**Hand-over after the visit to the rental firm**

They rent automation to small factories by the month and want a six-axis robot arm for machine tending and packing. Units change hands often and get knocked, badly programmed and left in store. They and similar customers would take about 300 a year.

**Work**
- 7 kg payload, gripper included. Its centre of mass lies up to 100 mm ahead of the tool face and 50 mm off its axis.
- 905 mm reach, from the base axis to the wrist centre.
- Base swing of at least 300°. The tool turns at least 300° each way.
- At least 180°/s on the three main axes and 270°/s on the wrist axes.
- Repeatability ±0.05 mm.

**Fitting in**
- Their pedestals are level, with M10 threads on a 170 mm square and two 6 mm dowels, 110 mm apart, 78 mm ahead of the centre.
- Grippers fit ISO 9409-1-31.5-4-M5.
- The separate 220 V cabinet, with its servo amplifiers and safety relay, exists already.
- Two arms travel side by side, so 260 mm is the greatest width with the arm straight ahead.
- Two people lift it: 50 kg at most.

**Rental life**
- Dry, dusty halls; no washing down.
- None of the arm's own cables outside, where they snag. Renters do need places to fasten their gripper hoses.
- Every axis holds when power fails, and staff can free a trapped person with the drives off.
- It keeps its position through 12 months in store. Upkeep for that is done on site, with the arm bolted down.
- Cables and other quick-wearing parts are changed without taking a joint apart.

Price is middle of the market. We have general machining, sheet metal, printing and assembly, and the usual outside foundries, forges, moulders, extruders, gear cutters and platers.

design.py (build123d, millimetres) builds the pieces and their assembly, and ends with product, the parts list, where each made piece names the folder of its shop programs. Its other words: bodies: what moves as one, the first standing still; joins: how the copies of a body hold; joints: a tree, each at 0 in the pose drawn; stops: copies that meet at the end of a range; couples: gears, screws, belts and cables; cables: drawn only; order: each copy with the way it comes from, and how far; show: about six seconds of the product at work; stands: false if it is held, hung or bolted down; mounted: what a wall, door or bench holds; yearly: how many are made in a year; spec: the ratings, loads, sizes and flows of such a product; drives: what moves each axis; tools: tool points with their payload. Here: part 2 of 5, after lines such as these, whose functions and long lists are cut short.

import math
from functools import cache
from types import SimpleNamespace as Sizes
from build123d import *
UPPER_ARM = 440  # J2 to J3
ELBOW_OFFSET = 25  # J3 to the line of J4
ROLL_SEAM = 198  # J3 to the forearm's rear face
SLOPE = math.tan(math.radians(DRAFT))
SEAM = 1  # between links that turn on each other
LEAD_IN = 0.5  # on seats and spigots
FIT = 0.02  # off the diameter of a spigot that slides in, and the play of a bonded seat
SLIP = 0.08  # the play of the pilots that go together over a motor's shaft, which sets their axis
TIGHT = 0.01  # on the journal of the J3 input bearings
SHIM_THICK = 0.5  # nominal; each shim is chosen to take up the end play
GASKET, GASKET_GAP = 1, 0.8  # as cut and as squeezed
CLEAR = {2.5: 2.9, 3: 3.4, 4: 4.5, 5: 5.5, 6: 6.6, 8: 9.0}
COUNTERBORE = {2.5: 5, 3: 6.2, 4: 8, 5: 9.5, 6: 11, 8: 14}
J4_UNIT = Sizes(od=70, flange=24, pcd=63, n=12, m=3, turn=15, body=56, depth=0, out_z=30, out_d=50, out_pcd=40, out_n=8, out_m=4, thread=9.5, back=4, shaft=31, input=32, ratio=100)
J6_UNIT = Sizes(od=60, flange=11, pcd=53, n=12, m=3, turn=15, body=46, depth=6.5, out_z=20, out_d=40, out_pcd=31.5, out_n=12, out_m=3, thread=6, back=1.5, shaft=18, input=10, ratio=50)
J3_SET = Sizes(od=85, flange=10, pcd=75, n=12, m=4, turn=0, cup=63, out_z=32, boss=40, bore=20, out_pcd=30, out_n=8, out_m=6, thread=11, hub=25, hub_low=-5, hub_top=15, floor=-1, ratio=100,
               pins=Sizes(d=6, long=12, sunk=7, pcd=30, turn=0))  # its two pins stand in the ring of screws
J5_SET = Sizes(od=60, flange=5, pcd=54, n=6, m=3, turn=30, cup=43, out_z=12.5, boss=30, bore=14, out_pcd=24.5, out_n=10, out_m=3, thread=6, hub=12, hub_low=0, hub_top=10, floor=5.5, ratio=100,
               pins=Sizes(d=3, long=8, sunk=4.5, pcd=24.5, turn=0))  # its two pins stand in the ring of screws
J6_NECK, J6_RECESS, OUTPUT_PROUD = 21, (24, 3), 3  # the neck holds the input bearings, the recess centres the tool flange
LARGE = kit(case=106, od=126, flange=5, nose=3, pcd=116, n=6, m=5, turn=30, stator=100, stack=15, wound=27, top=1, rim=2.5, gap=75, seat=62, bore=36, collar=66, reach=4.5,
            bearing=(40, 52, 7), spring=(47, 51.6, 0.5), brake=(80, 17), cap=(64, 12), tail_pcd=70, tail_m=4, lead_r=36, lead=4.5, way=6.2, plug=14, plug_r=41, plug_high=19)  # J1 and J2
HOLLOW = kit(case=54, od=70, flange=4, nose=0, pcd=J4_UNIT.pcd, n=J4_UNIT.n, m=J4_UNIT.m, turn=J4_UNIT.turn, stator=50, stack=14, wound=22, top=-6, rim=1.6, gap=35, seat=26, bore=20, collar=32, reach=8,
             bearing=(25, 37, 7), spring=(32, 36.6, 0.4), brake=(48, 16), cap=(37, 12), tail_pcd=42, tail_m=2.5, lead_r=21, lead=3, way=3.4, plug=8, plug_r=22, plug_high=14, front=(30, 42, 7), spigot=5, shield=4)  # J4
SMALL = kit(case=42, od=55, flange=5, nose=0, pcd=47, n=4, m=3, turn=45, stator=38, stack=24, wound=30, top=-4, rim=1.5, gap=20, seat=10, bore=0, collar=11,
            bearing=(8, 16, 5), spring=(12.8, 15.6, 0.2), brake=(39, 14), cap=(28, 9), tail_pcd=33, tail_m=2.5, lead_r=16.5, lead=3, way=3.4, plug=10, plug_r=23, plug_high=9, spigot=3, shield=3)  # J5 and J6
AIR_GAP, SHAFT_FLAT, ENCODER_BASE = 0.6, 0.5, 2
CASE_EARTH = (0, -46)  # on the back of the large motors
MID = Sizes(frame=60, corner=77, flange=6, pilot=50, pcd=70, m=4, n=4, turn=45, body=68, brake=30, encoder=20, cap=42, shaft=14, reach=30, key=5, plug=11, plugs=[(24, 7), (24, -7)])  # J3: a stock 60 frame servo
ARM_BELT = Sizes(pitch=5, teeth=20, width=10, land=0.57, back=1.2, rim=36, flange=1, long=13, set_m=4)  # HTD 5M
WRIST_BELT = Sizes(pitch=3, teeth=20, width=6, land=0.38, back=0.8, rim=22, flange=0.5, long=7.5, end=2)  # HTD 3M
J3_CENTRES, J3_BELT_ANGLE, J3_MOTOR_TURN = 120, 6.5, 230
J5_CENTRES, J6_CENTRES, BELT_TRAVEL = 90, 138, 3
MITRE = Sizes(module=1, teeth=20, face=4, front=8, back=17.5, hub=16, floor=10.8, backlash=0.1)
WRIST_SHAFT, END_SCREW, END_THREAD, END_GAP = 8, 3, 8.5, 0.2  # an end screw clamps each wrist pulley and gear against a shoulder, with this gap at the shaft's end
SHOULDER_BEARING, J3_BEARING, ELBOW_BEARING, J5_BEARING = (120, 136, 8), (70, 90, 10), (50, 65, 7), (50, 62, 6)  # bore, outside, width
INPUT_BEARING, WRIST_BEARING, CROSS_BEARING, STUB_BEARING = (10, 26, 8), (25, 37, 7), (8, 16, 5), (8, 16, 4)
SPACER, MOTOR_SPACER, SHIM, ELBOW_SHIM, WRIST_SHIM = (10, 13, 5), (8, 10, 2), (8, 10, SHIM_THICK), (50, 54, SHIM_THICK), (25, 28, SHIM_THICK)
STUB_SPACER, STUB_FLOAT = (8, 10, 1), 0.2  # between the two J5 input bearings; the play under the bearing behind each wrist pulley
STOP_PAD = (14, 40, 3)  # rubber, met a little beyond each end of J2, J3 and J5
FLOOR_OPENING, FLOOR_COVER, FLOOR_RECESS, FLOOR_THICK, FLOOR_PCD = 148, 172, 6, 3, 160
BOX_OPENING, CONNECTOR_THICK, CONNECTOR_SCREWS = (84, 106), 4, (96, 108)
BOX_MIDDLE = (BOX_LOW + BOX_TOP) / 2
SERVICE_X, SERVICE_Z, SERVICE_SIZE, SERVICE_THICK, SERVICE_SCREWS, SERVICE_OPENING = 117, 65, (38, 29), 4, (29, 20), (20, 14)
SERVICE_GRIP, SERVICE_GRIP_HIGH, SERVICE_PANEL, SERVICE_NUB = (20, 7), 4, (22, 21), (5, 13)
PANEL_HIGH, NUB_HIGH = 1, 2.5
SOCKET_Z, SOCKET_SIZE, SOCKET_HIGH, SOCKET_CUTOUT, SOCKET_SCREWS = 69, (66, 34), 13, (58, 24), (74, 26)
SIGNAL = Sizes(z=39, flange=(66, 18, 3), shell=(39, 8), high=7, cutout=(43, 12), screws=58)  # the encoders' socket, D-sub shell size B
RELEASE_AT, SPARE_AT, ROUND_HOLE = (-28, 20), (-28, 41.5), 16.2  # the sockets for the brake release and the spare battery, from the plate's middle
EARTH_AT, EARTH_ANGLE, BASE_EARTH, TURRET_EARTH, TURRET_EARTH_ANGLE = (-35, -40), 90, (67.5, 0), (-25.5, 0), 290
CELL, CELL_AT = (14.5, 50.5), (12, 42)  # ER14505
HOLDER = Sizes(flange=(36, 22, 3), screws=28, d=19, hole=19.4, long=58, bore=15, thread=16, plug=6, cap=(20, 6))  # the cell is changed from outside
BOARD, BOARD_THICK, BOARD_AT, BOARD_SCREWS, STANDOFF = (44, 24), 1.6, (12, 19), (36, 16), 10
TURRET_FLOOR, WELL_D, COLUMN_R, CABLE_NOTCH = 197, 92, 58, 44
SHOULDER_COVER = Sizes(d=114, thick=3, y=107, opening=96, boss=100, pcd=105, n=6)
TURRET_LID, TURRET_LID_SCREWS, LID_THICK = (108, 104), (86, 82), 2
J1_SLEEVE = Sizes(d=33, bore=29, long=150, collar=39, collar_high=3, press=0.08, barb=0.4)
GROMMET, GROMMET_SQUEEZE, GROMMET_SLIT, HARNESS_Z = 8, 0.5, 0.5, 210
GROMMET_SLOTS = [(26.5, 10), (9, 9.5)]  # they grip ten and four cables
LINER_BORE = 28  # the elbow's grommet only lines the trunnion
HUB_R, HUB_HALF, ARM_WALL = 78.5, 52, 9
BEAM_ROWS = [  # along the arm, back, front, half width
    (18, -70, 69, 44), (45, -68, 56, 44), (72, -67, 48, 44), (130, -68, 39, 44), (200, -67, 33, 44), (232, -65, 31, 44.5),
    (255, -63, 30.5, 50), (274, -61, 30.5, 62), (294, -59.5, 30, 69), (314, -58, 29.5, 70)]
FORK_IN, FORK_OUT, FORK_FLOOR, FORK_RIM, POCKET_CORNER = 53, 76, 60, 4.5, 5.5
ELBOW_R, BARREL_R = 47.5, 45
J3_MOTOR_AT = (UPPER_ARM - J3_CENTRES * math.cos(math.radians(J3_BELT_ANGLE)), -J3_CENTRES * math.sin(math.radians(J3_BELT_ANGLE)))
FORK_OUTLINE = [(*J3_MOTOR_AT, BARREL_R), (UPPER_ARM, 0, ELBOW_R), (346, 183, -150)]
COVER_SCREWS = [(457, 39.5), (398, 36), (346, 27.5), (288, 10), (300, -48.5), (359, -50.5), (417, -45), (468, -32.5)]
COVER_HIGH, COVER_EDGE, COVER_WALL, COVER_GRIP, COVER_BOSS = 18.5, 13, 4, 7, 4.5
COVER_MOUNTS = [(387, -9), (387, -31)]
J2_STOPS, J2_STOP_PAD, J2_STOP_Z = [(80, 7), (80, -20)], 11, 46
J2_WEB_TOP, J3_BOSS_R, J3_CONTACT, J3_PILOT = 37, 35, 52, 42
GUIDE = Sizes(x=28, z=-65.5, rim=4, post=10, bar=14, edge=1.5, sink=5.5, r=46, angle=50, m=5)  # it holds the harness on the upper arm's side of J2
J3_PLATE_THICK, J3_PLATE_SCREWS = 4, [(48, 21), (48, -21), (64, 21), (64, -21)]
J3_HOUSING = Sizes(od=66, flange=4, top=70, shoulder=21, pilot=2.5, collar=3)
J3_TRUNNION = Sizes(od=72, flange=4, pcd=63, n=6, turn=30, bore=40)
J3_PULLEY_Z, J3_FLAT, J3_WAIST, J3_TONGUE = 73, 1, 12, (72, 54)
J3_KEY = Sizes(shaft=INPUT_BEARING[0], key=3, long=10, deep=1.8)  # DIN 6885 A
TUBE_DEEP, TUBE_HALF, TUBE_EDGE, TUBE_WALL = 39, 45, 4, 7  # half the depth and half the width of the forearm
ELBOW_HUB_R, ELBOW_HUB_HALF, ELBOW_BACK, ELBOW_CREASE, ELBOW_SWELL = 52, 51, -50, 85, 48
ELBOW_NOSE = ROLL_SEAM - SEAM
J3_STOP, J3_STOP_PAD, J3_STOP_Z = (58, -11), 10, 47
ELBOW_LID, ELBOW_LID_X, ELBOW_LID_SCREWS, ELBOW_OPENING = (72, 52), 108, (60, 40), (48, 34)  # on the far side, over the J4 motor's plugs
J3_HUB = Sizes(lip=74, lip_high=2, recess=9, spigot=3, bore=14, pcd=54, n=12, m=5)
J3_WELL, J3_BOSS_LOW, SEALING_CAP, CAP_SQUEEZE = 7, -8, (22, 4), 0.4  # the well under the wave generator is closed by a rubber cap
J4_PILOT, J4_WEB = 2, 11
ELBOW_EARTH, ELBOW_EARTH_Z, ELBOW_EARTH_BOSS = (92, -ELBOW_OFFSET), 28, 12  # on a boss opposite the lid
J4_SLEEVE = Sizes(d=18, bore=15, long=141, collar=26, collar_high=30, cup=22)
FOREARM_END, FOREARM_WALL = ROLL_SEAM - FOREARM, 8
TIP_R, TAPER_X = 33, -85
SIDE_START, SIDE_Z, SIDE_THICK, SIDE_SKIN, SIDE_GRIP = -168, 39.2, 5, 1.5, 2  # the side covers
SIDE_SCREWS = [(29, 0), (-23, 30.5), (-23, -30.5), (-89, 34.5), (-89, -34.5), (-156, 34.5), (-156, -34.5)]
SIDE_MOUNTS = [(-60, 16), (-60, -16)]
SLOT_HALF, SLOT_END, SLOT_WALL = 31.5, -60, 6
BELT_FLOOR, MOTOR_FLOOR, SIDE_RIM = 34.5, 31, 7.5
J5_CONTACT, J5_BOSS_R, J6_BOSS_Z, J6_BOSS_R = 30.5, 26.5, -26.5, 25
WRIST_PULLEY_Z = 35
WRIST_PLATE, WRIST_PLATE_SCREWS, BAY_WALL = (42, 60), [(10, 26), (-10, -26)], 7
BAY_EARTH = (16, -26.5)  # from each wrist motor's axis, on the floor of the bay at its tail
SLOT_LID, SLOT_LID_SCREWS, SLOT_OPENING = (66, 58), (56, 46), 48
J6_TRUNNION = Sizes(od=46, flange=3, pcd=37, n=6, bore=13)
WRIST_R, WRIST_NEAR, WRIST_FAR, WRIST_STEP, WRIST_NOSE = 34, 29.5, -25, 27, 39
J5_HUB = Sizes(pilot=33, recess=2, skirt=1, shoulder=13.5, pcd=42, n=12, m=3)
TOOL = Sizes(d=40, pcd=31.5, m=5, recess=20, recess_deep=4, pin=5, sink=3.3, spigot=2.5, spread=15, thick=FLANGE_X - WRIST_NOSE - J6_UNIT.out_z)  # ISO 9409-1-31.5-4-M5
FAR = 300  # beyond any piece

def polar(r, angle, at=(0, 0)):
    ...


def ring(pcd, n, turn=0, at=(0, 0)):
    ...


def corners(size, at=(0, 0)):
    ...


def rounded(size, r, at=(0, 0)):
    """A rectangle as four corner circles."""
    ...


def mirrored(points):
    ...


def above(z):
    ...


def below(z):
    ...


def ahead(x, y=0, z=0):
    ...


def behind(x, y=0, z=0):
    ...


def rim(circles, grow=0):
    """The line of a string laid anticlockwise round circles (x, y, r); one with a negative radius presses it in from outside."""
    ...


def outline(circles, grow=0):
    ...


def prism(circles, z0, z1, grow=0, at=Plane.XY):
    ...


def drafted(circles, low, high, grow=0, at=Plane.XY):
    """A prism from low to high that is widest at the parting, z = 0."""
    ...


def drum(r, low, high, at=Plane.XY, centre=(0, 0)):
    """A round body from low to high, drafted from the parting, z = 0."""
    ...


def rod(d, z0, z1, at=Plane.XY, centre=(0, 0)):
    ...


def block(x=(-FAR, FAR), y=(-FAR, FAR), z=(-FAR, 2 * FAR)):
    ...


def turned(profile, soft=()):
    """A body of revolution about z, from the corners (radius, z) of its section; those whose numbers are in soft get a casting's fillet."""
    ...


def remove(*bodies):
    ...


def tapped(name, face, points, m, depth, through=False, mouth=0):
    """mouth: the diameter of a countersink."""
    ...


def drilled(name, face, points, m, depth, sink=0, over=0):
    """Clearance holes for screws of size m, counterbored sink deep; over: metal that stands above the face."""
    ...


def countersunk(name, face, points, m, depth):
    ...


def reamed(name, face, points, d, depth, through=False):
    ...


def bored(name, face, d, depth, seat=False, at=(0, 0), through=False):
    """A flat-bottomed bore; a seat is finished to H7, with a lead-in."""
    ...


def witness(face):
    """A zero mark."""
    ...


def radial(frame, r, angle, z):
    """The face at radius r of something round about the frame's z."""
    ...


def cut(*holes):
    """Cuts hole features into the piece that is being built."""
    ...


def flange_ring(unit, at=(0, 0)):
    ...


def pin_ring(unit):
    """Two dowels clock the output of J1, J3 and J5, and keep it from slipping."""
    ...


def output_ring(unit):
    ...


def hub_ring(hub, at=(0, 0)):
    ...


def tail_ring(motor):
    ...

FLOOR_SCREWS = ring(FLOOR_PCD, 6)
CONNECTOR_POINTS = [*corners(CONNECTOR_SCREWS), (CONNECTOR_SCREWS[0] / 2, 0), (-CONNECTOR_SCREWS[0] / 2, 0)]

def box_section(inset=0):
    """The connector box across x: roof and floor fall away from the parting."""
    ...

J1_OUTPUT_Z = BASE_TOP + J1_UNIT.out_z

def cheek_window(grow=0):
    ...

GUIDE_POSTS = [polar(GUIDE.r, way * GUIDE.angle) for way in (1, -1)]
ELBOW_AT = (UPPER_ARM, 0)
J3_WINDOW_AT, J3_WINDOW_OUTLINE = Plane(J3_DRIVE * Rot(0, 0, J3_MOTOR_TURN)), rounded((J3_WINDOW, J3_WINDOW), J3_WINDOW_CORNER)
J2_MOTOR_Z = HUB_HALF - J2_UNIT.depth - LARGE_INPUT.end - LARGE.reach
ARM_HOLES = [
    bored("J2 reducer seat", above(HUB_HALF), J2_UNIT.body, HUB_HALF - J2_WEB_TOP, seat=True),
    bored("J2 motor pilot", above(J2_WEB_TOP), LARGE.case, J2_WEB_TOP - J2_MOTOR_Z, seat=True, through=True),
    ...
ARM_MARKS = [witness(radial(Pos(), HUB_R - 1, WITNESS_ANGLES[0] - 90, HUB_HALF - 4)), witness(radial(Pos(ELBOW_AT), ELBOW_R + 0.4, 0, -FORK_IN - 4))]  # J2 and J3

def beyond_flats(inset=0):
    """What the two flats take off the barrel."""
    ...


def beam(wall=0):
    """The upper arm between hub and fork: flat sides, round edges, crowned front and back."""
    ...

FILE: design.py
def fork_gap():
    """The elbow's room between the fork's cheeks, over the barrel of the J3 motor."""
    x, y = J3_MOTOR_AT
    with BuildPart() as gap:
        add(drafted(rounded((UPPER_ARM + 70 - x + 12, 160), 10, ((x - 12 + UPPER_ARM + 70) / 2, y / 2)), -FORK_IN, FORK_IN))
        remove(prism([(x, y, BARREL_R), (x - 20, y + 62, 1), (x - 20, y - 62, 1)], -FAR, FAR) - beyond_flats())
    return gap.part


@cache
def arm_skin(stock=0):
    pad = [(x, y, J2_STOP_PAD) for x, y in (*J2_STOPS[::-1], (HUB_R / 2, 0))]
    with BuildPart() as skin:
        add(beam())
        add(drum(HUB_R, -HUB_HALF - stock, HUB_HALF + stock))
        add(drafted(FORK_OUTLINE, -FORK_OUT - stock, FORK_OUT + stock, FORK_OUT * SLOPE))
        add(drafted(pad, 0, J2_STOP_Z - BEAM_ROWS[0][3] + 5, at=above(BEAM_ROWS[0][3] - 4)))
    return skin.part


@cache
def arm_room(stock=0):
    """Hub, beam and barrel are one hollow, with a window into each cheek.."""
    inner, way, pad = HUB_R - ARM_WALL - 1, SHOULDER_BEARING[1] / 2 - 3, LARGE.od / 2 + 1
    with BuildPart() as room:
        add(beam(ARM_WALL))
        remove(rod(2 * inner, J2_MOTOR_Z - stock, FAR))
        remove(*(rod(18, J2_STOP_Z - 20, FAR, centre=point) for point in J2_STOPS))
        add(turned([(0, -HUB_HALF - 3), (way, -HUB_HALF - 3), (way, -HUB_HALF + 13), (inner, -HUB_HALF + 19), (inner, J2_MOTOR_Z + 2), (pad, J2_MOTOR_Z + 2), (pad, J2_MOTOR_Z - stock), (0, J2_MOTOR_Z - stock)]))
        add(rod(2 * (BARREL_R - FORK_RIM), -FORK_IN, FORK_IN, centre=J3_MOTOR_AT) - beyond_flats(FORK_RIM))
        add(prism(J3_WINDOW_OUTLINE, FORK_IN - 1, FORK_FLOOR + 3, -stock, J3_WINDOW_AT))
        add(rod(2 * (BARREL_R - 10), -FORK_IN + 1, -FORK_FLOOR - 3, centre=J3_MOTOR_AT))
    return room.part


@cache
def fork_pocket():
    with BuildSketch() as pocket:
        add(outline(FORK_OUTLINE, -FORK_RIM - POCKET_CORNER))
        with Locations(*COVER_SCREWS):
            Circle(COVER_BOSS + POCKET_CORNER, mode=Mode.SUBTRACT)
        offset(amount=POCKET_CORNER)
    return pocket.face()


def make_upper_arm():
    with BuildPart() as arm:
        add(arm_skin())
        remove(fork_gap())
        add(rod(2 * J3_BOSS_R, J3_CONTACT, FORK_IN, centre=ELBOW_AT))
        remove(arm_room())
        for way in (1, -1):
            extrude(Pos(0, 0, way * FORK_FLOOR) * fork_pocket(), FORK_OUT, dir=(0, 0, way), mode=Mode.SUBTRACT)
        cut(*ARM_HOLES, *ARM_MARKS)
    return arm.part


def cover_holes(way):
    """The near (way 1) or far (way -1) elbow cover's holes."""
    screws, mounts = (COVER_SCREWS, COVER_MOUNTS) if way > 0 else (mirrored(COVER_SCREWS), mirrored(COVER_MOUNTS))
    return [drilled("cover screws", above(COVER_GRIP), screws, 4, COVER_GRIP), tapped("mounts", above(COVER_HIGH), mounts, 5, COVER_WALL + 1, through=True)]


def notches(edge, points, m):
    """Each screw head lies in a notch that opens toward the nearest edge."""
    r = COUNTERBORE[m] / 2
    return [[(*point, r), (*tuple(edge.closest_points(Vertex(*point, 0))[0])[:2], r)] for point in points]


def cover_notches():
    return notches(rim(FORK_OUTLINE, 2 * COVER_BOSS), COVER_SCREWS, 4)


@cache
def cover_skin(stock=0):
    with BuildPart() as skin:
        add(drafted(FORK_OUTLINE, 0, COVER_HIGH + stock, stock * SLOPE, above(-stock)))
        fillet(skin.edges().group_by(Axis.Z)[-1], COVER_EDGE)
    return skin.part


@cache
def cover_room(stock=0):
    with BuildPart() as room:
        add(drafted(FORK_OUTLINE, 0, COVER_HIGH - COVER_WALL + stock, stock * SLOPE - COVER_WALL, above(-stock)))
        fillet(room.edges().group_by(Axis.Z)[-1], COVER_EDGE - COVER_WALL)
        remove(*(Solid.make_cone(COVER_BOSS + 2, COVER_BOSS + 3, COVER_HIGH + stock, Plane((x, y, -stock))) for x, y in COVER_SCREWS))
        remove(*(Solid.make_cone(5, 6, 5, Plane((x, y, COVER_HIGH - COVER_WALL - 1))) for x, y in COVER_MOUNTS))
    return room.part


def make_near_elbow_cover():
    with BuildPart() as cover:
        add(cover_skin())
        remove(cover_room())
        remove(*(prism(notch, COVER_GRIP, COVER_HIGH) for notch in cover_notches()))
        cut(*cover_holes(1))
    return cover.part


def make_far_elbow_cover():
    with BuildPart() as cover:
        add(make_near_elbow_cover().mirror(Plane.XZ))
    return cover.part


# ================================================================ elbow housing
TUBE_TOP, TUBE_UNDER = -ELBOW_OFFSET - TUBE_DEEP, -ELBOW_OFFSET + TUBE_DEEP
ELBOW_OUTLINE = [(ELBOW_NOSE + 4, TUBE_TOP + 8, 8), (ELBOW_NOSE + 4, TUBE_UNDER - 8, 8), (78, TUBE_UNDER + 18, -18), (27, 21, 28), (0, 0, ELBOW_HUB_R + 1), (-22, TUBE_TOP + 30, 30)]
J3_HUB_LOW = J3_CONTACT - J3_HUB.lip_high - J3_BEARING[2] - 2
J3_BEARING_Z, J3_SEAT = J3_HUB_LOW + 2, J3_HUB_LOW - J3_SET.out_z
J4_SEAT = ROLL_SEAM + J4_PILOT - J4_UNIT.out_z
J4_LEDGE = J4_SEAT - HOLLOW.shield - HOLLOW.flange  # the reducer's screws also hold the motor's shield and case
ELBOW_LID_FACE = Plane((ELBOW_LID_X, -ELBOW_OFFSET, -TUBE_HALF), (1, 0, 0), (0, 0, -1))
ELBOW_HOLES = [
    bored("J3 bearing seat", above(ELBOW_HUB_HALF), J3_BEARING[1] + FIT, ELBOW_HUB_HALF - J3_BEARING_Z, seat=True),
    bored("J3 reducer seat", above(J3_BEARING_Z), J3_SET.od, J3_BEARING_Z - J3_SEAT, seat=True),
    bored("well", above(J3_SEAT), J3_SET.cup + 3, J3_WELL),
    bored("seat of the cap", above(J3_SEAT - J3_WELL), SEALING_CAP[0], J3_SEAT - J3_WELL - J3_BOSS_LOW, through=True),
    bored("elbow bearing seat", below(-ELBOW_HUB_HALF), ELBOW_BEARING[1] + FIT, ELBOW_BEARING[2], seat=True),
    bored("J4 reducer seat", ahead(ELBOW_NOSE, -ELBOW_OFFSET), J4_UNIT.od, ELBOW_NOSE - J4_LEDGE, seat=True),
    bored("way for the J4 motor", ahead(J4_LEDGE, -ELBOW_OFFSET), HOLLOW.case + 1, J4_WEB, through=True),
    bored("J3 stop", above(J3_STOP_Z + 1), COUNTERBORE[8], 1, at=J3_STOP),
    tapped("J3 reducer", above(J3_SEAT), flange_ring(J3_SET), J3_SET.m, 11),
    tapped("J4 reducer", ahead(J4_LEDGE, -ELBOW_OFFSET), flange_ring(J4_UNIT), J4_UNIT.m, J4_WEB, through=True),
    tapped("J3 stop", above(J3_STOP_Z), [J3_STOP], 8, 13),
    tapped("earth", below(ELBOW_EARTH_Z), mirrored([ELBOW_EARTH]), 4, 8),
    tapped("elbow lid", ELBOW_LID_FACE, corners(ELBOW_LID_SCREWS), 4, TUBE_WALL, through=True)]
ELBOW_MARKS = [witness(Plane((x, y, -z), (1, 0, 0), (0, 0, -1))) for x, y, z in ((0, -ELBOW_HUB_R - 4, TUBE_HALF + 1), (ELBOW_NOSE - 6, -ELBOW_OFFSET, TUBE_HALF))]  # J3 and J4


def soft_slab(circles, half, edge, grow=0):
    """A drafted slab with round edges along both sides."""
    with BuildPart() as slab:
        add(drafted(circles, -half, half, grow))
        fillet([*slab.edges().group_by(Axis.Z)[0], *slab.edges().group_by(Axis.Z)[-1]], edge)
    return slab.part


@cache
def elbow_skin(stock=0):
    with BuildPart() as swell:  # the sides widen from the crease toward the back
        with BuildSketch(Plane.XZ):
            with BuildLine():
                Polyline((ELBOW_CREASE, TUBE_HALF), (FAR, TUBE_HALF), (FAR, -TUBE_HALF), (ELBOW_CREASE, -TUBE_HALF))
                for way in (1, -1):
                    TangentArc((ELBOW_CREASE, way * TUBE_HALF), (ELBOW_BACK - 10, way * ELBOW_SWELL), tangent=(-1, 0))
                Line((ELBOW_BACK - 10, ELBOW_SWELL), (ELBOW_BACK - 10, -ELBOW_SWELL))
            make_face()
        extrude(amount=FAR, both=True)
    with BuildPart() as skin:
        add(drafted(ELBOW_OUTLINE, -ELBOW_HUB_HALF, ELBOW_HUB_HALF, 0.4))
        add(swell.part, mode=Mode.INTERSECT)
        sides = [edge for face in skin.faces() if abs(face.normal_at().Z) > 0.99 for edge in face.edges()]
        fillet([edge for edge in sides if sides.count(edge) == 1], TUBE_EDGE)
        add(drum(ELBOW_HUB_R - 0.5, -ELBOW_HUB_HALF - stock, ELBOW_HUB_HALF + stock))
        add(drafted([(*J3_STOP, J3_STOP_PAD), (ELBOW_HUB_R - 8, J3_STOP[1] + 2, J3_STOP_PAD + 4)], 0, J3_STOP_Z - TUBE_HALF + 3, at=above(TUBE_HALF - 2)))
        if not stock:
            add(block((ELBOW_BACK, ELBOW_NOSE)), mode=Mode.INTERSECT)
    return skin.part


@cache
def elbow_room(stock=0):
    """stock: on the earth boss.."""
    with BuildPart() as room:
        add(prism(ELBOW_OUTLINE, TUBE_WALL - TUBE_HALF, TUBE_HALF - TUBE_WALL, -TUBE_WALL))
        remove(block(x=(J4_LEDGE - J4_WEB, FAR)), block(x=(-FAR, ELBOW_BACK + TUBE_WALL)))
        remove(rod(2 * ELBOW_HUB_R - 2, J3_BOSS_LOW, FAR), rod(18, J3_STOP_Z - 20, FAR, centre=J3_STOP), rod(ELBOW_EARTH_BOSS, ELBOW_EARTH_Z - stock, FAR, centre=ELBOW_EARTH))
        add(prism(rounded(ELBOW_OPENING, 8), -TUBE_WALL - 1, 2, at=ELBOW_LID_FACE))
        add(rod(ELBOW_BEARING[1] - 5, -ELBOW_HUB_HALF - 3, J3_BOSS_LOW))
    return room.part


def make_elbow_housing():
    with BuildPart() as elbow:
        add(elbow_skin())
        remove(elbow_room())
        cut(*ELBOW_HOLES, *ELBOW_MARKS)
    return elbow.part


# ================================================================ forearm, its covers, and the wrist housing
def forearm_outline(start, r=8):
    return [(0, 0, TIP_R), (TAPER_X, TUBE_DEEP - 30, 30), (start + r, TUBE_DEEP - r, r), (start + r, r - TUBE_DEEP, r), (TAPER_X, 30 - TUBE_DEEP, 30)]


SLOT_FACE = ahead(SLOT_END)
BELT_POCKET = [(0, 0, TIP_R - SIDE_RIM), (SLOT_END - 20, 16, 6), (SLOT_END - 20, -16, 6)]
MOTOR_BAY = (SIDE_START + 5, SLOT_END - SLOT_WALL - 1)
MOTOR_POCKET = rounded((MOTOR_BAY[1] - MOTOR_BAY[0], 2 * (TUBE_DEEP - SIDE_RIM - 0.5)), 5.5, (sum(MOTOR_BAY) / 2, 0))
MOTOR_WINDOW = rounded((MOTOR_BAY[1] - MOTOR_BAY[0], SMALL.case + 2), 5.5, (sum(MOTOR_BAY) / 2, 0))
J6_FLANGE_Z = -BELT_FLOOR + J6_TRUNNION.flange
FOREARM_HOLES = [
    bored("pilot for the J4 output", behind(FOREARM_END), J4_UNIT.out_d, J4_PILOT, seat=True),
    bored("sleeve seat", behind(FOREARM_END + J4_PILOT), J4_SLEEVE.d, FOREARM_WALL, seat=True, through=True),
    bored("centring ring seat", above(BELT_FLOOR), J5_HUB.pilot, BELT_FLOOR - J5_CONTACT, seat=True, through=True),
    bored("room for the trunnion flange", below(-BELT_FLOOR), J6_TRUNNION.od + 0.5, J6_TRUNNION.flange),
    bored("trunnion seat", below(J6_FLANGE_Z), WRIST_BEARING[0] + 3, J6_BOSS_Z - J6_FLANGE_Z, seat=True, through=True),
    drilled("J4 output", behind(FOREARM_END + J4_PILOT), output_ring(J4_UNIT), J4_UNIT.out_m, FOREARM_WALL),
    countersunk("J5 output", above(BELT_FLOOR), hub_ring(J5_HUB), J5_HUB.m, BELT_FLOOR - J5_CONTACT),
    tapped("trunnion", below(J6_FLANGE_Z), ring(J6_TRUNNION.pcd, J6_TRUNNION.n), 3, J6_BOSS_Z - J6_FLANGE_Z, through=True),
    tapped("J5 motor plate", above(MOTOR_FLOOR), [(x - J5_CENTRES, y) for x, y in WRIST_PLATE_SCREWS], 4, BAY_WALL, through=True),
    tapped("J6 motor plate", below(-MOTOR_FLOOR), [(x - J6_CENTRES, y) for x, y in WRIST_PLATE_SCREWS], 4, BAY_WALL, through=True),
    tapped("J5 earth", below(-MOTOR_FLOOR), [(BAY_EARTH[0] - J5_CENTRES, -BAY_EARTH[1])], 4, BAY_WALL, through=True),
    tapped("J6 earth", above(MOTOR_FLOOR), [(-BAY_EARTH[0] - J6_CENTRES, BAY_EARTH[1])], 4, BAY_WALL, through=True),
    tapped("slot lid", SLOT_FACE, corners(SLOT_LID_SCREWS), 3, SLOT_WALL - 0.5),
    *(tapped("cover, in the cheek", face, SIDE_SCREWS[:3], 3, SIDE_Z - J5_CONTACT, through=True) for face in (above(SIDE_Z), below(-SIDE_Z))),
    *(tapped("cover", face, SIDE_SCREWS[3:], 3, 6) for face in (above(SIDE_Z), below(-SIDE_Z)))]
FOREARM_MARKS = [witness(Plane((FOREARM_END + 6, 0, -TUBE_HALF), (1, 0, 0), (0, 0, -1))), witness(radial(Pos(), TIP_R - 0.4, -90, -(SLOT_HALF + SIDE_Z) / 2))]  # J4 and J5

@cache
def forearm_skin(stock=0):
    with BuildPart() as skin:
        add(soft_slab(forearm_outline(FOREARM_END - 12), TUBE_HALF, TUBE_EDGE, 0.4))
        if not stock:
            remove(block(x=(-FAR, FOREARM_END)), *(block((SIDE_START, FAR), z=(way * SIDE_Z, way * FAR)) for way in (1, -1)))
    return skin.part


def wrist_slot(stock=0):
    """The wrist's room in the fork, between two bosses; stock: on the near one."""
    with BuildPart() as slot:
        add(drafted(rounded((2 * -SLOT_END + 20, 4 * TIP_R), 8, (-10, 0)), -SLOT_HALF, SLOT_HALF))
        remove(block(x=(-FAR, SLOT_END)), rod(2 * J5_BOSS_R, J5_CONTACT - stock, FAR), rod(2 * J6_BOSS_R, J6_BOSS_Z, -FAR))
    return slot.part


@cache
def forearm_room(stock=0):
    root, bay = FOREARM_END + J4_PILOT + FOREARM_WALL, SLOT_END - SLOT_WALL
    deep = 2 * (TUBE_DEEP - TUBE_WALL)
    with BuildPart() as room:
        add(prism(rounded((deep, 2 * (TUBE_HALF - TUBE_WALL)), 6), root, SIDE_START - TUBE_WALL, at=ahead(0)))
        add(prism(rounded((deep, 2 * (MOTOR_FLOOR - BAY_WALL)), 2), SIDE_START - TUBE_WALL, bay, at=ahead(0)))
        remove(*(block((bay - 3, bay), (y - 6, y + 6), (z - 5, z + 5)) for y, z in corners(SLOT_LID_SCREWS)))
        add(prism(MOTOR_WINDOW, -MOTOR_FLOOR - 3, MOTOR_FLOOR + 3, -stock))
        add(rod(SLOT_OPENING, -SLOT_WALL - 4, 3, SLOT_FACE))
    return room.part


def make_forearm():
    with BuildPart() as forearm:
        add(forearm_skin())
        remove(wrist_slot())
        remove(forearm_room())
        for way in (1, -1):
            remove(prism(BELT_POCKET, way * BELT_FLOOR, way * TUBE_HALF), prism(MOTOR_POCKET, way * MOTOR_FLOOR, way * TUBE_HALF))
        cut(*FOREARM_HOLES, *FOREARM_MARKS)
    return forearm.part


SIDE_POCKET = [(0, 0, WRIST_BELT.rim / 2 + 1), (-J6_CENTRES - BELT_TRAVEL, 0, WRIST_BELT.rim / 2 + 1)]
SIDE_HOLES = [drilled("cover screws", above(SIDE_GRIP), SIDE_SCREWS, 3, SIDE_GRIP), tapped("mounts", above(SIDE_THICK), SIDE_MOUNTS, 5, SIDE_THICK, through=True)]


def side_face():
    return (outline(forearm_outline(FOREARM_END), -0.4) & Pos(SIDE_START + SEAM + FAR / 2, 0) * Face.make_rect(FAR, FAR)).face()


def side_notches():
    return notches(rim(forearm_outline(FOREARM_END), TUBE_EDGE), SIDE_SCREWS, 3)


def make_forearm_cover():
    with BuildPart() as cover:
        extrude(side_face(), SIDE_THICK, dir=(0, 0, 1))
        fillet(cover.edges().group_by(Axis.Z)[-1].sort_by(Axis.X)[1:], TUBE_EDGE)
        extrude(outline(SIDE_POCKET), SIDE_THICK - SIDE_SKIN, dir=(0, 0, 1), mode=Mode.SUBTRACT)
        remove(*(prism(notch, SIDE_GRIP, SIDE_THICK) for notch in side_notches()))
        cut(*SIDE_HOLES)
    return cover.part


J5_BEARING_Z = J5_CONTACT - J5_BEARING[2]
J5_SEAT = J5_BEARING_Z - J5_SET.out_z
J5_FLOOR, J6_FLOOR, GEAR_ROOM = J5_SEAT - 2, WRIST_NOSE - J6_UNIT.depth - 0.5, WRIST_BEARING[1] - 4
WRIST_HOLES = [
    bored("J5 bearing seat", above(WRIST_NEAR), J5_BEARING[1] + FIT, WRIST_NEAR - J5_BEARING_Z, seat=True),
    bored("J5 reducer seat", above(J5_BEARING_Z), J5_SET.od, J5_SET.out_z, seat=True),
    bored("room for the wave generator", above(J5_SEAT), J5_SET.cup + 2, J5_SEAT - J5_FLOOR),
    bored("wrist bearing seat", below(WRIST_FAR), WRIST_BEARING[1] + FIT, WRIST_BEARING[2], seat=True),
    bored("gear room", above(J5_FLOOR), GEAR_ROOM, J5_FLOOR - WRIST_FAR - WRIST_BEARING[2], through=True),
    bored("J6 reducer seat", ahead(WRIST_NOSE), J6_UNIT.body, WRIST_NOSE - J6_FLOOR, seat=True),
    bored("way for the mitre gear", ahead(J6_FLOOR), MITRE.module * (MITRE.teeth + 2), J6_FLOOR - 10, through=True),
    tapped("J5 reducer", above(J5_SEAT), flange_ring(J5_SET), J5_SET.m, 8),
    tapped("J6 reducer", ahead(WRIST_NOSE), flange_ring(J6_UNIT), J6_UNIT.m, 6)]
WRIST_MARKS = [witness(radial(Pos(), WRIST_R, -90, WRIST_FAR + 5)), witness(radial(ahead(0).location, J6_UNIT.od / 2, 180, WRIST_NOSE - 4))]  # J5 and J6


def wrist_skin(stock=0):
    with BuildPart() as skin:
        add(drum(WRIST_R + 0.3, WRIST_FAR - stock, WRIST_NEAR + stock))
        add(rod(J6_UNIT.od, 0, WRIST_NOSE + stock, ahead(0)))
    return skin.part


def make_wrist_housing():
    with BuildPart() as wrist:
        add(wrist_skin())
        remove(block(z=(WRIST_NEAR, FAR)), block(z=(-FAR, -WRIST_NEAR)), block(x=(-FAR, WRIST_STEP), z=(-FAR, WRIST_FAR)))
        cut(*WRIST_HOLES, *WRIST_MARKS)
    return wrist.part


# ================================================================ plates, lids and gaskets
def disc(d):
    return Face(Wire.make_circle(d / 2))


def flat_piece(face, thick, *holes):
    with BuildPart() as piece:
        extrude(face, thick, dir=(0, 0, 1))
        cut(*holes)
    return piece.part


def pierced(face, points, m, *openings):
    """A face with clearance holes for screws of size m, and openings."""
    with BuildSketch() as sketch:
        add(face)
        with Locations(*points):
            Circle(CLEAR[m] / 2, mode=Mode.SUBTRACT)
        for opening in openings:
            add(opening, mode=Mode.SUBTRACT)
    return sketch.face()


SOCKET_AT = (0, SOCKET_Z - BOX_MIDDLE)
SIGNAL_AT = (0, SIGNAL.z - BOX_MIDDLE)
SIGNAL_POINTS, HOLDER_POINTS = ring(SIGNAL.screws, 2, 0, SIGNAL_AT), ring(HOLDER.screws, 2, 0, CELL_AT)
SOCKET_POINTS = [*corners(SOCKET_SCREWS, SOCKET_AT), *SIGNAL_POINTS, *HOLDER_POINTS]
BOARD_POINTS = corners(BOARD_SCREWS, BOARD_AT)
CONNECTOR_OUTLINE = [(x, y - BOX_MIDDLE, r) for x, y, r in box_section(0.5) if x]
CONNECTOR_HOLES = [
    tapped("sockets and cell holder", above(CONNECTOR_THICK), SOCKET_POINTS, 3, CONNECTOR_THICK, through=True),
    tapped("earth", above(CONNECTOR_THICK), [EARTH_AT], 4, CONNECTOR_THICK, through=True)]
J3_PLATE_HOLES = [tapped("motor", above(J3_PLATE_THICK), ring(MID.pcd, MID.n, MID.turn + J3_MOTOR_TURN), MID.m, J3_PLATE_THICK, through=True)]
WRIST_SPIGOT = SMALL.stator + FIT - SLIP
WRIST_PLATE_HOLES = [
    bored("bearing seat", below(-SMALL.spigot), SMALL.bearing[1] + FIT, SMALL.bearing[2], seat=True),
    bored("way for the shaft", below(SMALL.bearing[2] - SMALL.spigot), SMALL.bearing[1] - 3, SMALL.shield + SMALL.spigot - SMALL.bearing[2], through=True),
    countersunk("motor", above(SMALL.shield), flange_ring(SMALL), SMALL.m, SMALL.shield)]
SERVICE_HOLES = [drilled("lid screws", above(SERVICE_THICK), corners(SERVICE_SCREWS), 3, SERVICE_THICK)]


def make_floor_cover():
    return flat_piece(pierced(disc(FLOOR_COVER), FLOOR_SCREWS, 4), FLOOR_THICK)


def make_connector_plate():
    with BuildSketch() as plate:
        add(pierced(outline(CONNECTOR_OUTLINE), CONNECTOR_POINTS, 4, outline(rounded(SOCKET_CUTOUT, 2, SOCKET_AT)), outline(rounded(SIGNAL.cutout, 2, SIGNAL_AT))))
        with Locations(CELL_AT):
            Circle(HOLDER.hole / 2, mode=Mode.SUBTRACT)
        with Locations(RELEASE_AT, SPARE_AT):
            Circle(ROUND_HOLE / 2, mode=Mode.SUBTRACT)
        with Locations(*BOARD_POINTS):
            Circle(CLEAR[3] / 2, mode=Mode.SUBTRACT)
    return flat_piece(plate.face(), CONNECTOR_THICK, *CONNECTOR_HOLES)


def make_connector_gasket():
    return flat_piece(pierced(outline(CONNECTOR_OUTLINE), CONNECTOR_POINTS, 4, outline(rounded(BOX_OPENING, 10))), GASKET)


def service_cross():
    """The grip and the lower nub across it."""
    with BuildSketch() as cross:
        add([outline(rounded(SERVICE_GRIP, 2)), outline(rounded(SERVICE_NUB, 1))])
        fillet(cross.vertices().sort_by_distance((0, 0, 0))[:4], 1.6)
    return cross.face()


def make_service_lid():
    with BuildPart() as lid:
        for face, high in ((outline(rounded(SERVICE_SIZE, 3)), 0), (outline(rounded(SERVICE_PANEL, 2)), PANEL_HIGH), (service_cross(), NUB_HIGH), (outline(rounded(SERVICE_GRIP, 2)), SERVICE_GRIP_HIGH)):
            extrude(face, SERVICE_THICK + high, dir=(0, 0, 1))
        cut(*SERVICE_HOLES)
    return lid.part


def make_service_gasket():
    return flat_piece(pierced(outline(rounded(SERVICE_SIZE, 3)), corners(SERVICE_SCREWS), 3, outline(rounded(SERVICE_OPENING, 4))), GASKET)


def make_turret_lid():
    return flat_piece(pierced(outline(rounded(TURRET_LID, 8)), corners(TURRET_LID_SCREWS), 4), LID_THICK)


def make_elbow_lid():
    return flat_piece(pierced(outline(rounded(ELBOW_LID, 6)), corners(ELBOW_LID_SCREWS), 4), LID_THICK)


def make_shoulder_cover():
    return flat_piece(pierced(disc(SHOULDER_COVER.d), hub_ring(SHOULDER_COVER), 4), SHOULDER_COVER.thick)


def make_stop_pad():
    return flat_piece(outline(rounded(STOP_PAD[:2], 2)), STOP_PAD[2])


def make_slot_lid():
    return flat_piece(pierced(outline(rounded(SLOT_LID, 4)), corners(SLOT_LID_SCREWS), 3), LID_THICK)


def make_elbow_gasket():
    return flat_piece(pierced(outline(FORK_OUTLINE), COVER_SCREWS, 4, fork_pocket()), GASKET)


def make_forearm_gasket():
    return flat_piece(pierced(side_face(), SIDE_SCREWS, 3, outline(BELT_POCKET), outline(MOTOR_POCKET)), GASKET)


def grommet(face, slot, r=2):
    """A rubber block, larger than its seat, that is slit on one side to go round the harness."""
    with BuildSketch() as sketch:
        add(face)
        add(outline(rounded(slot, r)) if r else disc(slot), mode=Mode.SUBTRACT)
        Rectangle(GROMMET_SLIT, FAR, align=(Align.CENTER, Align.MIN), mode=Mode.SUBTRACT)
    return flat_piece(sketch.face(), GROMMET)


def make_turret_grommet():
    return grommet(cheek_window(GROMMET_SQUEEZE), GROMMET_SLOTS[0])


def make_elbow_grommet():
    return grommet(disc(J3_TRUNNION.bore + 2 * GROMMET_SQUEEZE), LINER_BORE, 0)


def make_forearm_grommet():
    return grommet(disc(J4_SLEEVE.cup + 2 * GROMMET_SQUEEZE), GROMMET_SLOTS[1])


def make_elbow_motor_plate():
    """It slides in its slots to tension the belt."""
    with BuildSketch() as plate:
        Rectangle(MID.frame + 2, MID.frame + 2, rotation=J3_MOTOR_TURN)
        Circle(BARREL_R - FORK_RIM - BELT_TRAVEL / 2 - 0.2, mode=Mode.INTERSECT)
        RectangleRounded(*J3_TONGUE, 4, align=(Align.MIN, Align.CENTER))
        Circle(MID.pilot / 2 + 0.1, mode=Mode.SUBTRACT)
        with Locations(*J3_PLATE_SCREWS):
            SlotCenterToCenter(BELT_TRAVEL, CLEAR[4], mode=Mode.SUBTRACT)
    return flat_piece(plate.face(), J3_PLATE_THICK, *J3_PLATE_HOLES)


def make_wrist_motor_plate():
    """The motor's front shield, which slides in its slots to tension the belt."""
    with BuildPart() as plate:
        with BuildSketch():
            RectangleRounded(*WRIST_PLATE, 4)
            with Locations(*WRIST_PLATE_SCREWS):
                SlotCenterToCenter(BELT_TRAVEL, CLEAR[4], mode=Mode.SUBTRACT)
        extrude(amount=SMALL.shield)
        add(turned([(0, -SMALL.spigot), *stepped((WRIST_SPIGOT, 0), start=-SMALL.spigot)[:2], (WRIST_SPIGOT / 2, 0), (0, 0)]))
        cut(*WRIST_PLATE_HOLES)
    return plate.part


BOARD_OUTLINE = corners(BOARD)


def make_battery_board():
    return flat_piece(pierced(Face(Wire.make_polygon(BOARD_OUTLINE)), corners(BOARD_SCREWS), 3), BOARD_THICK)


# ================================================================ turned pieces: each section is (radius, z), up the outside and down the bore
def stepped(*steps, start, inside=False):
    """One side of a section from its steps (diameter, up to z), with a lead-in on each corner that stands out."""
    way, points, low = -1 if inside else 1, [], start
    for k, (d, high) in enumerate(steps):
        before, after = (steps[j][0] if 0 <= j < len(steps) else None for j in (k - 1, k + 1))
        lead = min(LEAD_IN, (high - low) / 4)
        points += [(d / 2 - way * lead, low), (d / 2, low + lead)] if before is None or way * (d - before) > 4 * lead else [(d / 2, low)]
        points += [(d / 2, high - lead), (d / 2 - way * lead, high)] if after is None or way * (d - after) > 4 * lead else [(d / 2, high)]
        low = high
    return points


def section(start, outside, bore=()):
    """A turned section from the steps of its outside and its bore; a blind bore begins with a step of diameter 0."""
    top = outside[-1][1]
    if not bore:
        inner = [(0, start), (0, top)]
    elif bore[0][0] == 0:
        inner = [(0, start), (0, bore[0][1]), (bore[1][0] / 2, bore[0][1]), *stepped(*bore[1:], start=bore[0][1], inside=True)[2:]]
    else:
        inner = stepped(*bore, start=start, inside=True)
    return Sizes(outside=stepped(*outside, start=start), inside=inner, low=start, high=top)


def lathe_piece(shape, *holes, flats=()):
    """flats: (distance from the axis, from z, to z), all on the +x side."""
    with BuildPart() as piece:
        add(turned([*shape.outside, *shape.inside[::-1]]))
        for x, z0, z1 in flats:
            remove(block((x, FAR), z=(z0, z1)))
        cut(*holes)
    return piece.part


BARB_Z, BARB_GROOVE = J1_OUTPUT_Z - TURRET_FLOOR - 0.2, (J1_SLEEVE.d - 0.4, 3)  # the groove leaves the barb a square ledge


def base_sleeve_section():
    """Tight in its seat, between a collar and a barb; free below them."""
    shape = section(J1_SLEEVE.collar_high - J1_SLEEVE.long, [(J1_SLEEVE.d - 0.4, -1), (J1_SLEEVE.d + J1_SLEEVE.press, 0), (J1_SLEEVE.collar, J1_SLEEVE.collar_high)], [(J1_SLEEVE.bore, J1_SLEEVE.collar_high)])
    (free, _), (tight, _), barb = *shape.outside[2:4], J1_SLEEVE.d / 2 + J1_SLEEVE.barb
    shape.outside[2:4] = [(free, BARB_Z - 2.4), (barb, BARB_Z - 1), (barb, BARB_Z), (tight, BARB_Z + 1)]
    return shape


def input_shaft_section(stock=0):
    """stock: on the journal, which is ground."""
    return section(J3_SEAT + J3_SET.floor + END_GAP, [(INPUT_BEARING[0] - FIT, J3_SEAT + J3_SET.hub_top), (J3_WAIST, J3_CONTACT - J3_HOUSING.collar), (SPACER[1], J3_CONTACT),
                                                      (INPUT_BEARING[0] + TIGHT + stock, J3_PULLEY_Z + ARM_BELT.long)])


def end_thread(face):
    return tapped("end screw", face, [(0, 0)], END_SCREW, END_THREAD)


J1_SLEEVE_SECTION = base_sleeve_section()
J4_SLEEVE_SECTION = section(  # stiff enough to keep the cables off the motor's rotor; its cup takes a grommet
    J4_SLEEVE.collar_high - J4_SLEEVE.long, [(J4_SLEEVE.d - 0.4, -FOREARM_WALL), (J4_SLEEVE.d - 2 * FIT, 0), (J4_SLEEVE.collar, J4_SLEEVE.collar_high)],
    [(J4_SLEEVE.bore, J4_SLEEVE.collar_high - GROMMET), (J4_SLEEVE.cup, J4_SLEEVE.collar_high)])

J3_HOUSING_SECTION = section(J3_CONTACT - J3_HOUSING.pilot, [(J3_PILOT - FIT, FORK_FLOOR), (J3_HOUSING.od, FORK_FLOOR + J3_HOUSING.flange), (J3_PILOT, J3_HOUSING.top)],
                             [(INPUT_BEARING[1] + FIT, J3_CONTACT + 2 * INPUT_BEARING[2]), (J3_HOUSING.shoulder, J3_HOUSING.top)])
J3_HOUSING_HOLES = [drilled("J3 output", above(FORK_FLOOR + J3_HOUSING.flange), hub_ring(J3_HUB), J3_HUB.m, J3_HOUSING.flange)]
J3_HUB_FLOOR = J3_CONTACT - J3_HUB.recess
J3_HUB_SECTION = section(J3_HUB_LOW - J3_HUB.spigot, [(J3_SET.bore - FIT, J3_HUB_LOW), (J3_BEARING[0] - FIT, J3_CONTACT - J3_HUB.lip_high), (J3_HUB.lip, J3_CONTACT)], [(J3_HUB.bore, J3_HUB_FLOOR), (J3_PILOT, J3_CONTACT)])
J3_HUB_HOLES = [drilled("flexspline", above(J3_HUB_FLOOR), output_ring(J3_SET), J3_SET.out_m, J3_HUB_FLOOR - J3_HUB_LOW), tapped("upper arm", above(J3_CONTACT), hub_ring(J3_HUB), J3_HUB.m, 9.5),
                reamed("flexspline pins", above(J3_HUB_FLOOR), pin_ring(J3_SET), J3_SET.pins.d, J3_HUB_FLOOR - J3_HUB_LOW, through=True)]
J3_SHAFT_SECTION = input_shaft_section()
J3_SHAFT_HOLES = [tapped("draw screw", below(J3_SHAFT_SECTION.low), [(0, 0)], 4, 9)]
J3_KEY_SEAT = ahead(J3_KEY.shaft / 2 - J3_KEY.deep, 0, J3_PULLEY_Z + ARM_BELT.long / 2)
J3_SHAFT_FLATS = [(INPUT_BEARING[0] / 2 - J3_FLAT, J3_SHAFT_SECTION.low, J3_SEAT + J3_SET.hub_top)]
J3_TRUNNION_SECTION = section(ELBOW_HUB_HALF - ELBOW_BEARING[2], [(ELBOW_BEARING[0] - FIT, ELBOW_HUB_HALF + SHIM_THICK), (ELBOW_BEARING[0] + 4 - FIT, FORK_FLOOR), (J3_TRUNNION.od, FORK_FLOOR + J3_TRUNNION.flange)],
                              [(J3_TRUNNION.bore, FORK_FLOOR + J3_TRUNNION.flange)])
J3_TRUNNION_HOLES = [drilled("flange", above(FORK_FLOOR + J3_TRUNNION.flange), flange_ring(J3_TRUNNION), 4, J3_TRUNNION.flange)]

WRIST_PULLEY_TOP = WRIST_PULLEY_Z + WRIST_BELT.long
SHAFT_TOP, SHAFT_TIP, WRIST_FLAT = WRIST_PULLEY_TOP - WRIST_BELT.end - END_GAP, MITRE.floor + END_GAP, WRIST_SHAFT / 2 - SHAFT_FLAT
PULLEY_FLAT = (WRIST_FLAT, WRIST_PULLEY_Z - END_GAP, SHAFT_TOP)
J5_HUB_FLOOR = J5_CONTACT - J5_HUB.recess
J5_HUB_SECTION = section(J5_BEARING_Z - J5_HUB.skirt, [(J5_BEARING[0] - FIT, J5_CONTACT)], [(J5_SET.boss + FIT, J5_BEARING_Z), (CROSS_BEARING[1] + FIT, J5_HUB_FLOOR), (J5_HUB.pilot, J5_CONTACT)])
RING_SCREWS = output_ring(J5_SET)[1::4]  # two of the flexspline's screws also hold the centring ring down
J5_HUB_SCREWS = [point for point in output_ring(J5_SET) if point not in RING_SCREWS]
J5_HUB_HOLES = [countersunk("flexspline", above(J5_HUB_FLOOR), J5_HUB_SCREWS, J5_SET.out_m, J5_HUB_FLOOR - J5_BEARING_Z),
                drilled("centring ring", above(J5_HUB_FLOOR), RING_SCREWS, J5_SET.out_m, J5_HUB_FLOOR - J5_BEARING_Z),
                reamed("flexspline pins", above(J5_HUB_FLOOR), pin_ring(J5_SET), J5_SET.pins.d, J5_HUB_FLOOR - J5_BEARING_Z, through=True),
                tapped("forearm", above(J5_CONTACT), hub_ring(J5_HUB), J5_HUB.m, J5_BEARING[2] + J5_HUB.skirt, through=True)]
# The lower J5 input bearing is shut in between the flexspline's face and the centring ring, and sets the wave generator's depth; the upper one floats.
STUB_UPPER = BELT_FLOOR - CROSS_BEARING[2]
RING_SECTION = section(J5_HUB_FLOOR, [(J5_HUB.pilot - FIT, BELT_FLOOR)], [(J5_HUB.shoulder, STUB_UPPER - STUB_FLOAT), (CROSS_BEARING[1] + FIT, BELT_FLOOR)])
RING_HOLES = [countersunk("flexspline", above(BELT_FLOOR), RING_SCREWS, J5_SET.out_m, BELT_FLOOR - J5_HUB_FLOOR)]
STUB_SECTION = section(J5_SEAT + J5_SET.floor + END_GAP, [(WRIST_SHAFT - FIT, J5_SEAT + J5_SET.hub_top), (SHIM[1], J5_BEARING_Z), (WRIST_SHAFT - FIT, SHAFT_TOP)])
STUB_FLATS = [(WRIST_FLAT, STUB_SECTION.low, J5_SEAT + J5_SET.hub_top), PULLEY_FLAT]
STUB_HOLES = [drilled("draw screw", above(SHAFT_TOP), [(0, 0)], END_SCREW, SHAFT_TOP - STUB_SECTION.low)]
J6_JOURNAL = -WRIST_FAR - WRIST_BEARING[2]
# The bearing behind the mitre gear locates the cross shaft and takes its thrust; the other stands clear of its seat's floor, and is bonded where the clamped shaft puts it
J6_TRUNNION_SECTION = section(J6_JOURNAL, [(WRIST_BEARING[0] - FIT, SHIM_THICK - WRIST_FAR), (WRIST_BEARING[0] + 3 - FIT, -J6_FLANGE_Z), (J6_TRUNNION.od, BELT_FLOOR)],
                              [(CROSS_BEARING[1] + FIT, J6_JOURNAL + CROSS_BEARING[2]), (J6_TRUNNION.bore, STUB_UPPER - STUB_FLOAT), (CROSS_BEARING[1] + FIT, BELT_FLOOR)])
J6_TRUNNION_HOLES = [countersunk("flange", above(BELT_FLOOR), ring(J6_TRUNNION.pcd, J6_TRUNNION.n), 3, J6_TRUNNION.flange)]
CROSS_SHAFT_SECTION = section(SHAFT_TIP, [(WRIST_SHAFT - FIT, J6_JOURNAL + CROSS_BEARING[2]), (SHIM[1], BELT_FLOOR - CROSS_BEARING[2]), (WRIST_SHAFT - FIT, SHAFT_TOP)])
CROSS_SHAFT_FLATS = [(WRIST_FLAT, SHAFT_TIP, MITRE.back + END_GAP), PULLEY_FLAT]
CROSS_SHAFT_HOLES = [end_thread(below(SHAFT_TIP)), end_thread(above(SHAFT_TOP))]

TOOL_SECTION = section(-TOOL.spigot, [(J6_RECESS[0] - FIT, 0), (TOOL.d - FIT, TOOL.thick)], [(0, TOOL.thick - TOOL.recess_deep), (TOOL.recess, TOOL.thick)])
TOOL_MARK = witness(radial(Pos(), TOOL.d / 2 + 0.5, 180, TOOL.thick / 2))  # J6
TOOL_SCREWS = [polar(J6_UNIT.out_pcd / 2, angle + way * TOOL.spread) for angle in (90, 180, 270) for way in (-1, 1)]
TOOL_HOLES = [  # ISO 9409-1-31.5-4-M5
    tapped("tool", above(TOOL.thick), ring(TOOL.pcd, 4, 45), TOOL.m, TOOL.thick, through=True),
    reamed("tool pin", above(TOOL.thick), ring(TOOL.pcd, 1), TOOL.pin, TOOL.thick, through=True),
    drilled("J6 output", above(TOOL.thick), TOOL_SCREWS, J6_UNIT.out_m, TOOL.thick, sink=TOOL.sink)]


def make_base_sleeve():
    with BuildPart() as sleeve:
        add(lathe_piece(J1_SLEEVE_SECTION))
        remove(Pos(0, 0, BARB_Z) * make_ring(BARB_GROOVE[0], J1_SLEEVE.collar, BARB_GROOVE[1]))
    return sleeve.part


def make_forearm_sleeve():
    return lathe_piece(J4_SLEEVE_SECTION)


def make_elbow_input_housing():
    return lathe_piece(J3_HOUSING_SECTION, *J3_HOUSING_HOLES)


def make_elbow_input_shaft():
    with BuildPart() as shaft:
        add(lathe_piece(J3_SHAFT_SECTION, *J3_SHAFT_HOLES, flats=J3_SHAFT_FLATS))
        remove(J3_KEY_SEAT * make_parallel_key())
    return shaft.part


def make_parallel_key():
    with BuildPart() as key:
        with BuildSketch():
            SlotOverall(J3_KEY.long, J3_KEY.key, rotation=90)
        extrude(amount=J3_KEY.key)
    return key.part


def make_elbow_hub():
    return lathe_piece(J3_HUB_SECTION, *J3_HUB_HOLES)


def make_wrist_hub():
    return lathe_piece(J5_HUB_SECTION, *J5_HUB_HOLES)


def make_elbow_trunnion():
    return lathe_piece(J3_TRUNNION_SECTION, *J3_TRUNNION_HOLES)


def make_centring_ring():
    return lathe_piece(RING_SECTION, *RING_HOLES)


def make_wrist_input_shaft():
    return lathe_piece(STUB_SECTION, *STUB_HOLES, flats=STUB_FLATS)


def make_wrist_trunnion():
    return lathe_piece(J6_TRUNNION_SECTION, *J6_TRUNNION_HOLES)


def make_cross_shaft():
    return lathe_piece(CROSS_SHAFT_SECTION, *CROSS_SHAFT_HOLES, flats=CROSS_SHAFT_FLATS)


def make_tool_flange():
    return lathe_piece(TOOL_SECTION, *TOOL_HOLES, TOOL_MARK)


# ================================================================ motor cases and shafts
def case_section(motor):
    """The stator goes in from the front, and is bonded against its shoulder. The rear bearing slides in a plain bore, which also centres the brake."""
    nose = [(motor.case - SLIP, motor.nose)] if motor.nose else []
    return section(motor.back, [(motor.case, -motor.flange), (motor.od - FIT, 0), *nose],
                   [(motor.bearing[1] + FIT, motor.wall), (motor.stator - motor.rim, motor.stack_low), (motor.stator + FIT, motor.nose)])

def case_holes(motor):
    back, thick = below(motor.back), motor.wall - motor.back
    flange = tapped("flange", above(0), flange_ring(motor), motor.m, motor.flange, through=True) if motor is SMALL else drilled("flange", above(0), flange_ring(motor), motor.m, motor.flange)
    more = [tapped("guide", back, GUIDE_POSTS, GUIDE.m, thick, through=True), tapped("earth", back, mirrored([CASE_EARTH]), 4, thick, through=True)] if motor is LARGE else []
    return [flange, tapped("brake", back, tail_ring(motor), motor.tail_m, thick, through=True), drilled("way for the leads", back, [(motor.lead_r, 0)], motor.way, thick), *more]


def shaft_section(motor, *steps, front):
    """Tail, rotor seat and collar; then the front end."""
    bore = [(motor.bore, front[-1][1])] if motor.bore else []
    return section(motor.end + 2, [(motor.bearing[0] - FIT, motor.wall), *steps, (motor.seat - FIT, motor.stack_top), *front], bore)


def tail_flat(motor):
    """It drives the brake's disc."""
    return motor.bearing[0] / 2 - SHAFT_FLAT, motor.end + 2, motor.back - 1
